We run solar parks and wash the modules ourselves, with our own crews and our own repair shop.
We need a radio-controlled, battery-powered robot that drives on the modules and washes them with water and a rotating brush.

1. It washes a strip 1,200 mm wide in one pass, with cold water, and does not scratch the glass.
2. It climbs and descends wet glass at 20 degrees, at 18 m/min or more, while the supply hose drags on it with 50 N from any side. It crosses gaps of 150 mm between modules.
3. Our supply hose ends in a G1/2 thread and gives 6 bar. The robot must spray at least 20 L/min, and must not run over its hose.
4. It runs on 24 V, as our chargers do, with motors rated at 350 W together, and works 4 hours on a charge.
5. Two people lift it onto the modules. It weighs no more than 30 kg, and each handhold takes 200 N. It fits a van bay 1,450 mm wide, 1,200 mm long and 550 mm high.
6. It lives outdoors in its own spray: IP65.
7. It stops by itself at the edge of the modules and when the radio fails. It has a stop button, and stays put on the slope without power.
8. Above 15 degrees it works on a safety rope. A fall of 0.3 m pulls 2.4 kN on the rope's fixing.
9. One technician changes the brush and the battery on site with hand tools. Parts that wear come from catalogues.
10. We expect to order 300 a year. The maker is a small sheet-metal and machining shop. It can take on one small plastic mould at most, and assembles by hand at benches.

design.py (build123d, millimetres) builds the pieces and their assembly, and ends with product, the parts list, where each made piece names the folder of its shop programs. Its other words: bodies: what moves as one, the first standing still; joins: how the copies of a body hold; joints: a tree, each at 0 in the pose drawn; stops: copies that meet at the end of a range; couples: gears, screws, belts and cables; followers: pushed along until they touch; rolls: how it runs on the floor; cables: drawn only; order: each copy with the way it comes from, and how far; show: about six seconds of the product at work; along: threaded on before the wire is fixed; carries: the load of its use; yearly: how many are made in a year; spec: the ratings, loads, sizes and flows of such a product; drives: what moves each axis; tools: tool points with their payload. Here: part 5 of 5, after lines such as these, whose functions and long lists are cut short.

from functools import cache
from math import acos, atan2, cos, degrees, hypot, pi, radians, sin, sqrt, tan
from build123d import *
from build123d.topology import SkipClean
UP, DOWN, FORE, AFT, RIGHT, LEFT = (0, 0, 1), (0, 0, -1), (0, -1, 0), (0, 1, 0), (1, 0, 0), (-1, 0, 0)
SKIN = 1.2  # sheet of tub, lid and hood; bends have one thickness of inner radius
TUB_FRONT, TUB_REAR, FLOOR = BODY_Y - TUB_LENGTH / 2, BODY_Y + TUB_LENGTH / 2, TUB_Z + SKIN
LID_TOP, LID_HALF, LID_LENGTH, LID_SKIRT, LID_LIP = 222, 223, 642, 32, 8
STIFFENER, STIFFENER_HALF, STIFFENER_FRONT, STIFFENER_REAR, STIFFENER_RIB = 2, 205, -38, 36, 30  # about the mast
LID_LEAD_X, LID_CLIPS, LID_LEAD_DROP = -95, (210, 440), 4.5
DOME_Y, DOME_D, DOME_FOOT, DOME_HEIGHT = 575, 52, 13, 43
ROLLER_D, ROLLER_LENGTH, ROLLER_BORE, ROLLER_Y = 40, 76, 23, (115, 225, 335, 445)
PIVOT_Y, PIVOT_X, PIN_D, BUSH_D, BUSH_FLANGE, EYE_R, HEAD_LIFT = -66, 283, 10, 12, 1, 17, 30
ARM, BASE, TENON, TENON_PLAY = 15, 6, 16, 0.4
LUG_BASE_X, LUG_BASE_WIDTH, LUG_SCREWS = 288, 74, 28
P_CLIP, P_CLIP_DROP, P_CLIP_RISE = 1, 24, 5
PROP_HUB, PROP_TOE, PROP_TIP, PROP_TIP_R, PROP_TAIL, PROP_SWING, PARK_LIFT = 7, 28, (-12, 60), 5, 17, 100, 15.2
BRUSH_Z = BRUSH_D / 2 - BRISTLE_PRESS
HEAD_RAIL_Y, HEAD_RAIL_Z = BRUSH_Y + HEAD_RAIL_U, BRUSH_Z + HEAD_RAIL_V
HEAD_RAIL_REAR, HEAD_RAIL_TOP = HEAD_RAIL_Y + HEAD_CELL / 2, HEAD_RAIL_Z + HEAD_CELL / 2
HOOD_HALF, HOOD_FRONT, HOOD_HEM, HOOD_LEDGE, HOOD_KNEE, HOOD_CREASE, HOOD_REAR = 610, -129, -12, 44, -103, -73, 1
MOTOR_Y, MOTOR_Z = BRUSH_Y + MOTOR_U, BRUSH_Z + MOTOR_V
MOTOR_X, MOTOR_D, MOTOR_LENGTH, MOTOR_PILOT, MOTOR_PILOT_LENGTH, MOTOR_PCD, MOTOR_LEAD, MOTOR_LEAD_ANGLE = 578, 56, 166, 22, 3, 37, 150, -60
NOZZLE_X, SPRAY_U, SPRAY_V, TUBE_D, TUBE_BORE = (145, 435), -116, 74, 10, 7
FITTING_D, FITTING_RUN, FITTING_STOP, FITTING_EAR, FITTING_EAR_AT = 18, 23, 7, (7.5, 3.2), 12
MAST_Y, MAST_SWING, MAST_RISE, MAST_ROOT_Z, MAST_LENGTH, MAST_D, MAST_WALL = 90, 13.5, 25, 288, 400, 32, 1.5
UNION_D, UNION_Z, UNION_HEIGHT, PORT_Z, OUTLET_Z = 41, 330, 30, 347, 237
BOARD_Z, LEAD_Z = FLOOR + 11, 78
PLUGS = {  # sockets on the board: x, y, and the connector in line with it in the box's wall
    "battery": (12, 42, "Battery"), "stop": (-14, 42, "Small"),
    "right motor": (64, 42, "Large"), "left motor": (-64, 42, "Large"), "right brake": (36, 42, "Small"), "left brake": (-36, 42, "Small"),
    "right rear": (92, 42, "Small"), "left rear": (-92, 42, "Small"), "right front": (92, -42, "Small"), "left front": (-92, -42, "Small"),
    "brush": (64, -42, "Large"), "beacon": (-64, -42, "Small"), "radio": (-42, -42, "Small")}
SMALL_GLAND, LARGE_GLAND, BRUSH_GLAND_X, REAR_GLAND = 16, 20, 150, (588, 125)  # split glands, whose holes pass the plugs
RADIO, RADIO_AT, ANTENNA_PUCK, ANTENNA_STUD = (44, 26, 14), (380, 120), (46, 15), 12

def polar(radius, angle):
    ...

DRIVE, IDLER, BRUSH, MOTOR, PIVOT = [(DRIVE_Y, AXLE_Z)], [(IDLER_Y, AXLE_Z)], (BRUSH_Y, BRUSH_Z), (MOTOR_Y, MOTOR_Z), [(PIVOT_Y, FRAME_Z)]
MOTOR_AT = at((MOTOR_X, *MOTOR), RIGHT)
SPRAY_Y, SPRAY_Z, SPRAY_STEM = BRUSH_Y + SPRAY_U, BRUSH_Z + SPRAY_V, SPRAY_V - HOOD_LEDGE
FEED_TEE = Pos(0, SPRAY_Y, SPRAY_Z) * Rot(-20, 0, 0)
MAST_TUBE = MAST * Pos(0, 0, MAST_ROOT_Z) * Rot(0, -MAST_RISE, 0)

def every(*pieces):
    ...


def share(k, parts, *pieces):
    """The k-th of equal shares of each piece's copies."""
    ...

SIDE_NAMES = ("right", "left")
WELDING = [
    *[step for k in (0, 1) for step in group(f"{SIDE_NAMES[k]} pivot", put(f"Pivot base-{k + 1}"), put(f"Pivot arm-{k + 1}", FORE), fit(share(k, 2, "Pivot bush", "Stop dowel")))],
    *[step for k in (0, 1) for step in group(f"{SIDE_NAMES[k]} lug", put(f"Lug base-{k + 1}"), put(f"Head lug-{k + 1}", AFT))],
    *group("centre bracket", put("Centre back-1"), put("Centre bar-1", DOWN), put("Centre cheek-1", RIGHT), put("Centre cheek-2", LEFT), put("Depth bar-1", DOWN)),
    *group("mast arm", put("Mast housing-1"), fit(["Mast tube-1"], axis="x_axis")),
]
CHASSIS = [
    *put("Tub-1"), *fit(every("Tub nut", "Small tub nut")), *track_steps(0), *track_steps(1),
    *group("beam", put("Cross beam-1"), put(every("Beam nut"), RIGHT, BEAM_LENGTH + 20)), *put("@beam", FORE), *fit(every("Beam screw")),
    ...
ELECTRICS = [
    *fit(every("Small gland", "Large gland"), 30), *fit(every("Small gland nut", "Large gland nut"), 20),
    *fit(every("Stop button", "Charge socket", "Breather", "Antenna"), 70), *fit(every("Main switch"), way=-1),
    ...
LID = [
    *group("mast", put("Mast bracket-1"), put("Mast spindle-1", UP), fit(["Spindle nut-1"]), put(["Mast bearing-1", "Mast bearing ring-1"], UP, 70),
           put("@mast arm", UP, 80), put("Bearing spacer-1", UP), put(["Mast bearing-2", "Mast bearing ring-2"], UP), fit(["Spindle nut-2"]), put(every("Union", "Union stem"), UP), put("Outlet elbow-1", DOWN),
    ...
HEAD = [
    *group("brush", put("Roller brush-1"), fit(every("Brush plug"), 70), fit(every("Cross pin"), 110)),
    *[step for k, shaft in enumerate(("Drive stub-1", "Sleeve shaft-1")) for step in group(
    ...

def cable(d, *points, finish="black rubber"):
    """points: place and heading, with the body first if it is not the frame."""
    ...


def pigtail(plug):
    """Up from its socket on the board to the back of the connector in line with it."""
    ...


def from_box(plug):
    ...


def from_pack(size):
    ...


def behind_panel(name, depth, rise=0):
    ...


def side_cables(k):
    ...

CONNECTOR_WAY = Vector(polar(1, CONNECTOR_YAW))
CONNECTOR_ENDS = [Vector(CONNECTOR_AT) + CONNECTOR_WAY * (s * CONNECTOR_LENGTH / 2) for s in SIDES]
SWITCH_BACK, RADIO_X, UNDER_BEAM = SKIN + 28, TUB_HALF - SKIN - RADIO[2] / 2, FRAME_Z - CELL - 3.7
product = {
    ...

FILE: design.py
    "couples": [
        *[{"follows": f"{side} idler", "drive": f"{side} drive", "between": share(k, 2, "Idler pulley", "Drive pulley"), "belt": f"Track belt-{k + 1}"} for k, side in enumerate(SIDE_NAMES)],
        *[{"follows": f"roller {n + 1}", "drive": f"{side} drive", "between": [f"Roller-{n + 1}", f"Drive pulley-{k + 1}"], "belt": f"Track belt-{k + 1}"}
          for k, side in enumerate(SIDE_NAMES) for n in range(k * len(ROLLER_Y), (k + 1) * len(ROLLER_Y))],
        {"follows": "brush", "drive": "brush motor", "between": every("Sprocket"), "belt": "Chain-1"},
    ],

    "rolls": {"along": list(FORE), "wheels": [[f"{side} drive", f"Drive pulley-{k + 1}"] for k, side in enumerate(SIDE_NAMES)]},
    # Tracks: 0.32 N m x 40 x 0.85 = 10.8 N m at 75 rpm; 28 teeth x 10 mm x 75 = 21 m/min. Brush: 0.48 N m x 12.5 x 0.9 = 5.4 N m at 240 rpm.
    "drives": [
        *[{"joint": f"{side} drive", "by": share(k, 2, "Track gearmotor", "Track output"), "rated": 10.8, "peak": 22, "speed": 450, "brake": True} for k, side in enumerate(SIDE_NAMES)],
        {"joint": "brush motor", "by": every("Brush gearmotor", "Brush output"), "rated": 5.4, "peak": 10, "speed": 1440},
    ],
    "tools": [{"on": "Roller brush-1", "at": [0, *BRUSH], "payload_kg": 0}],
    # Grip, on the rated 20 degrees: at 17 mm of pressure the soft bristles bear 30 N of the 335 N and drag 13 N, so climbing with the hose needs a friction of
    # (115 + 50 + 13) / (315 - 30) = 0.62, and 0.57 with the brush set to 5 mm; such facings have 0.68 to 0.88. From 15 degrees on the robot works on a rope.
    # Pitching, facing down with the head over the eave and the mast swung forward: the weight holds 49 N m about the idlers (44 on 25 degrees), against 28 from the
    # hose in its worst direction and 6 from the stop's ramp, or 14 (11) with locked tracks.
    # The rope is clipped to an anchor eye, never to a handle: a drop of 0.3 m pulls 2.4 kN, and each eye breaks over 8.2 kN, or 4.1 kN sideways.
    "carries": [{"on": ["Inlet plug-1"], "newtons": 50, "way": list(AFT)}],
    # Rails
    #   VBAT  25.2 V, 30 A: battery -> two-pole main switch -> J1 -> fuse F1; 2 x 4 mm2.
    #   SAFE  25.2 V, 2 A: VBAT -> fuse F3 -> stop button (J2). It alone feeds K1's coil and both brakes, so the button cuts the drives and sets the brakes whatever the
    #         motors generate. The controller reads it, and keeps K1 and the brakes off until the handset arms it again; at an edge or on loss of radio it ramps
    #         the tracks down in 0.2 s, and drops both once they stand. The handset's crossing command passes an edge, and stops likewise if no glass is seen within 150 mm.
    #   VM    25.2 V, 20 A rated, 39 A for a second: VBAT -> relay K1, with a suppressor diode; 1 kohm across K1 charges the capacitors before it closes.
    #   +5V   1 A: converter U5 on VBAT (fuse F2), for controller U4, gate drivers, current amplifiers, radio and encoders.
    # Loads
    #   track motors  5.5 A rated, 12 A limit: a MOSFET full bridge each on VM (gate drivers U1, U2) -> J3, J4 -> 2 x 1.5 mm2
    #   brush motor   8 A rated, 15 A limit: VM -> 15 A fuse F4, and a MOSFET in its return (gate driver U3) -> J5 -> 2 x 1.5 mm2 by the in-line connector
    #   limits        each leg's 5 milliohm shunt has an amplifier of gain 50 (U6 to U10), whose comparator ends the pulse at 3 V (brush 3.75 V):
    #                 ALERT (pin 6) pulls the gate driver's input down behind 1 kohm, and is latched while the pulse holds RESET (pin 5) high
    #   brakes        0.4 A each from SAFE, released by a MOSFET each, and Hall encoders on +5V -> J6, J7 -> five cores
    #   edge sensors  VBAT by F2, 30 mA each, NPN outputs -> J8 to J11 -> three cores
    #   radio         +5V and serial data both ways on J12 -> four cores; coaxial lead to the antenna. It sends the pack's voltage and each fault to the handset
    #   beacon        VBAT by F2, 80 mA, a MOSFET for each colour -> J14 -> three cores. Green: armed; flashing green: not armed; amber: a quarter of the charge left;
    #                 flashing amber: a tenth left, and the brush is stopped so that the rest drives the robot home; red: stop button, edge or fault
    #   charger       socket -> the battery's own protection board, 6 A for 6 to 7 hours
    "cables": [
        *map(pigtail, PLUGS), *side_cables(0), *side_cables(1),
        cable(8, from_pack("Battery"), ((148, 484, 113), RIGHT), ((177, 512, 114), AFT), behind_panel("switch", SWITCH_BACK, -9)),
        cable(8, from_box("battery"), ((12, 495, LEAD_Z), AFT), ((12, 530, 113), UP), ((50, 545, 152), RIGHT), ((145, 548, 152), RIGHT), ((185, 588, 142), AFT), behind_panel("switch", SWITCH_BACK, 9)),
        cable(5, from_pack("Large"), ((-146, 496, 111), LEFT), ((-172, 522, 108), AFT), ((-170, 590, 82), (0, 1, -0.6)), behind_panel("charge", 20)),
        cable(4, from_box("stop"), ((-14, 495, 82), (0, 1, 0.3)), ((-14, 528, 118), UP), ((-50, 545, 150), LEFT), ((-145, 548, 150), LEFT), ((-183, 588, 132), AFT), behind_panel("stop", 42)),
        cable(7, from_box("brush"), ((100, 135, LEAD_Z + 16), (1, -1, 0)), ((BRUSH_GLAND_X, TUB_FRONT + 10, LEAD_Z), FORE), ((BRUSH_GLAND_X, TUB_FRONT - 26, LEAD_Z), FORE), ((166, -12, 100), (0.3, 0, 1)),
              ((200, 13, UNDER_BEAM), RIGHT), ((250, 13, UNDER_BEAM), RIGHT), ((280, 28, UNDER_BEAM), (1, 0.5, 0)), ((304, 40, 149), UP), (CONNECTOR_ENDS[0], -CONNECTOR_WAY)),
        cable(7, (CONNECTOR_ENDS[1], -CONNECTOR_WAY), ((152, -38, 150), (-0.15, -0.5, -0.85)), ((162, -85, 104), (0.5, -0.8, -0.3)),
              *[("head", (LUG_BASE_X + s * (LUG_SCREWS + 8), HEAD_RAIL_REAR + BASE + P_CLIP_RISE, HEAD_RAIL_Z - P_CLIP_DROP), RIGHT) for s in (-1, 1)], ("head", (398, MOTOR_Y + 28, 112), RIGHT),
              ("head", (MOTOR_AT * Pos(*polar(MOTOR_D / 2 + 5, MOTOR_LEAD_ANGLE), -MOTOR_LEAD)).position, (0, *polar(-1, MOTOR_LEAD_ANGLE)))),
        cable(3, from_box("beacon"), ((-64, 110, LEAD_Z), FORE), ((-70, 62, 112), UP), ((-100, 62, 150), (-1, 0, 1)), ((-135, 66, 178), (-0.5, 0.5, 1)), ("lid", (-140, MAST_Y + STIFFENER_REAR, 182), AFT),
              *[("lid", (LID_LEAD_X, y + s * 6, LID_TOP - SKIN - LID_LEAD_DROP), AFT) for y in LID_CLIPS for s in (-1, 1)], ("lid", (-85, 530, 205), (0.4, 1, -0.4)), ("lid", (-20, DOME_Y - 5, 188), RIGHT), ("lid", (0, DOME_Y, LID_TOP - 14), UP)),
        cable(4, from_box("radio"), ((-20, 175, 100), (1, -0.3, 0.6)), ((120, 190, 125), (1, 0.3, 0)), ((200, 290, RADIO_AT[1]), (0.2, 1, 0)), ((RADIO_X, RADIO_AT[0] - RADIO[0] / 2, RADIO_AT[1]), AFT)),
        cable(3, ((RADIO_X, RADIO_AT[0] + RADIO[0] / 2, RADIO_AT[1]), AFT), ((200, 480, 165), (0, 1, 0.4)), ((198, 590, 172), AFT), behind_panel("antenna", ANTENNA_STUD)),
        # Feed tube, 10 x 7 polyurethane; it is let out of its push-in socket before the lid is swung right over
        cable(TUBE_D, ("lid", (0, MAST_Y - FITTING_RUN, OUTLET_Z), FORE), ("lid", (0, 12, 246), (0, -1, 0.25)), ("head", (0, -190, 264), (0, -1, -0.08)), ("head", (0, -288, 212), (0, -0.55, -0.85)),
              ("head", (FEED_TEE * Pos(0, 0, FITTING_RUN)).position, -FEED_TEE.z_axis.direction), finish="black plastic"),
    ],
    # Screws without a lock nut are set with thread-locker, but for those of brush door, battery clamp and chain shoe; pipe threads, the chain case's back
    # and what is screwed through tub, lid and chain case, with sealant. None of these is undone in use, and the breather keeps a cooling tub from drawing water.
    "order": WELDING + CHASSIS + ELECTRICS + LID + HEAD,
    "show": [
        {"move": {"roll": 700, "brush motor": -2880, "mast": 40}, "seconds": 2, "steady": True},
        {"move": {"roll": 200, "brush motor": -5040, "mast": -MAST_SWING}, "seconds": 1.5, "steady": True},
        {"move": {"head lift": HEAD_LIFT}, "seconds": 0.6}, {"move": {"parking prop": PROP_SWING}, "seconds": 0.4}, {"move": {"head lift": PARK_LIFT}, "seconds": 0.3},
        {"move": {"right latch": 90, "left latch": 90}, "seconds": 0.3}, {"move": {"lid": 70}, "seconds": 0.7}, {"move": {"lid": 0}, "seconds": 0.7},
        {"move": {"right latch": 0, "left latch": 0, "mast": 0}, "seconds": 0.3},
    ],
    "spec": {
        # 350 W is what the three motors are rated at together. Washing draws 157 W on the mean (brush 55, of which 19 reach the glass; tracks 75, brakes 20,
        # controls 7), so nine tenths of the pack's 882 Wh last 5 hours; with two plugs out and two thumb screws eased it is changed for a charged one.
        "grams": 30000, "size": [1300, 1000, None], "volts": 24, "watts": 350, "ip": 65, "run_hours": 4,
        "mates": [["Inlet plug-1", "G1/2"]],
        # 24 L/min takes about 6 bar at the inlet: 3 at the nozzles and 3 in the 7 mm bores.
        "flows": [
            {"of": "water", "bar": 6, "in": list((MAST_TUBE * Pos(MAST_LENGTH, 0, 0)).position), "out": [0, MAST_Y - FITTING_RUN + 2, OUTLET_Z], "bore": 6},
            {"of": "water", "bar": 6, "in": list((FEED_TEE * Pos(0, 0, FITTING_RUN - 2)).position), "out": [NOZZLE_X[1], SPRAY_Y, BRUSH_Z + HOOD_LEDGE - SKIN - 13], "bore": 2},
        ],
        "loads": [{"on": "Handle-1", "newtons": 200, "way": list(UP)}, {"on": "Anchor eye-1", "newtons": 2400, "way": list(AFT)}],
    },
}
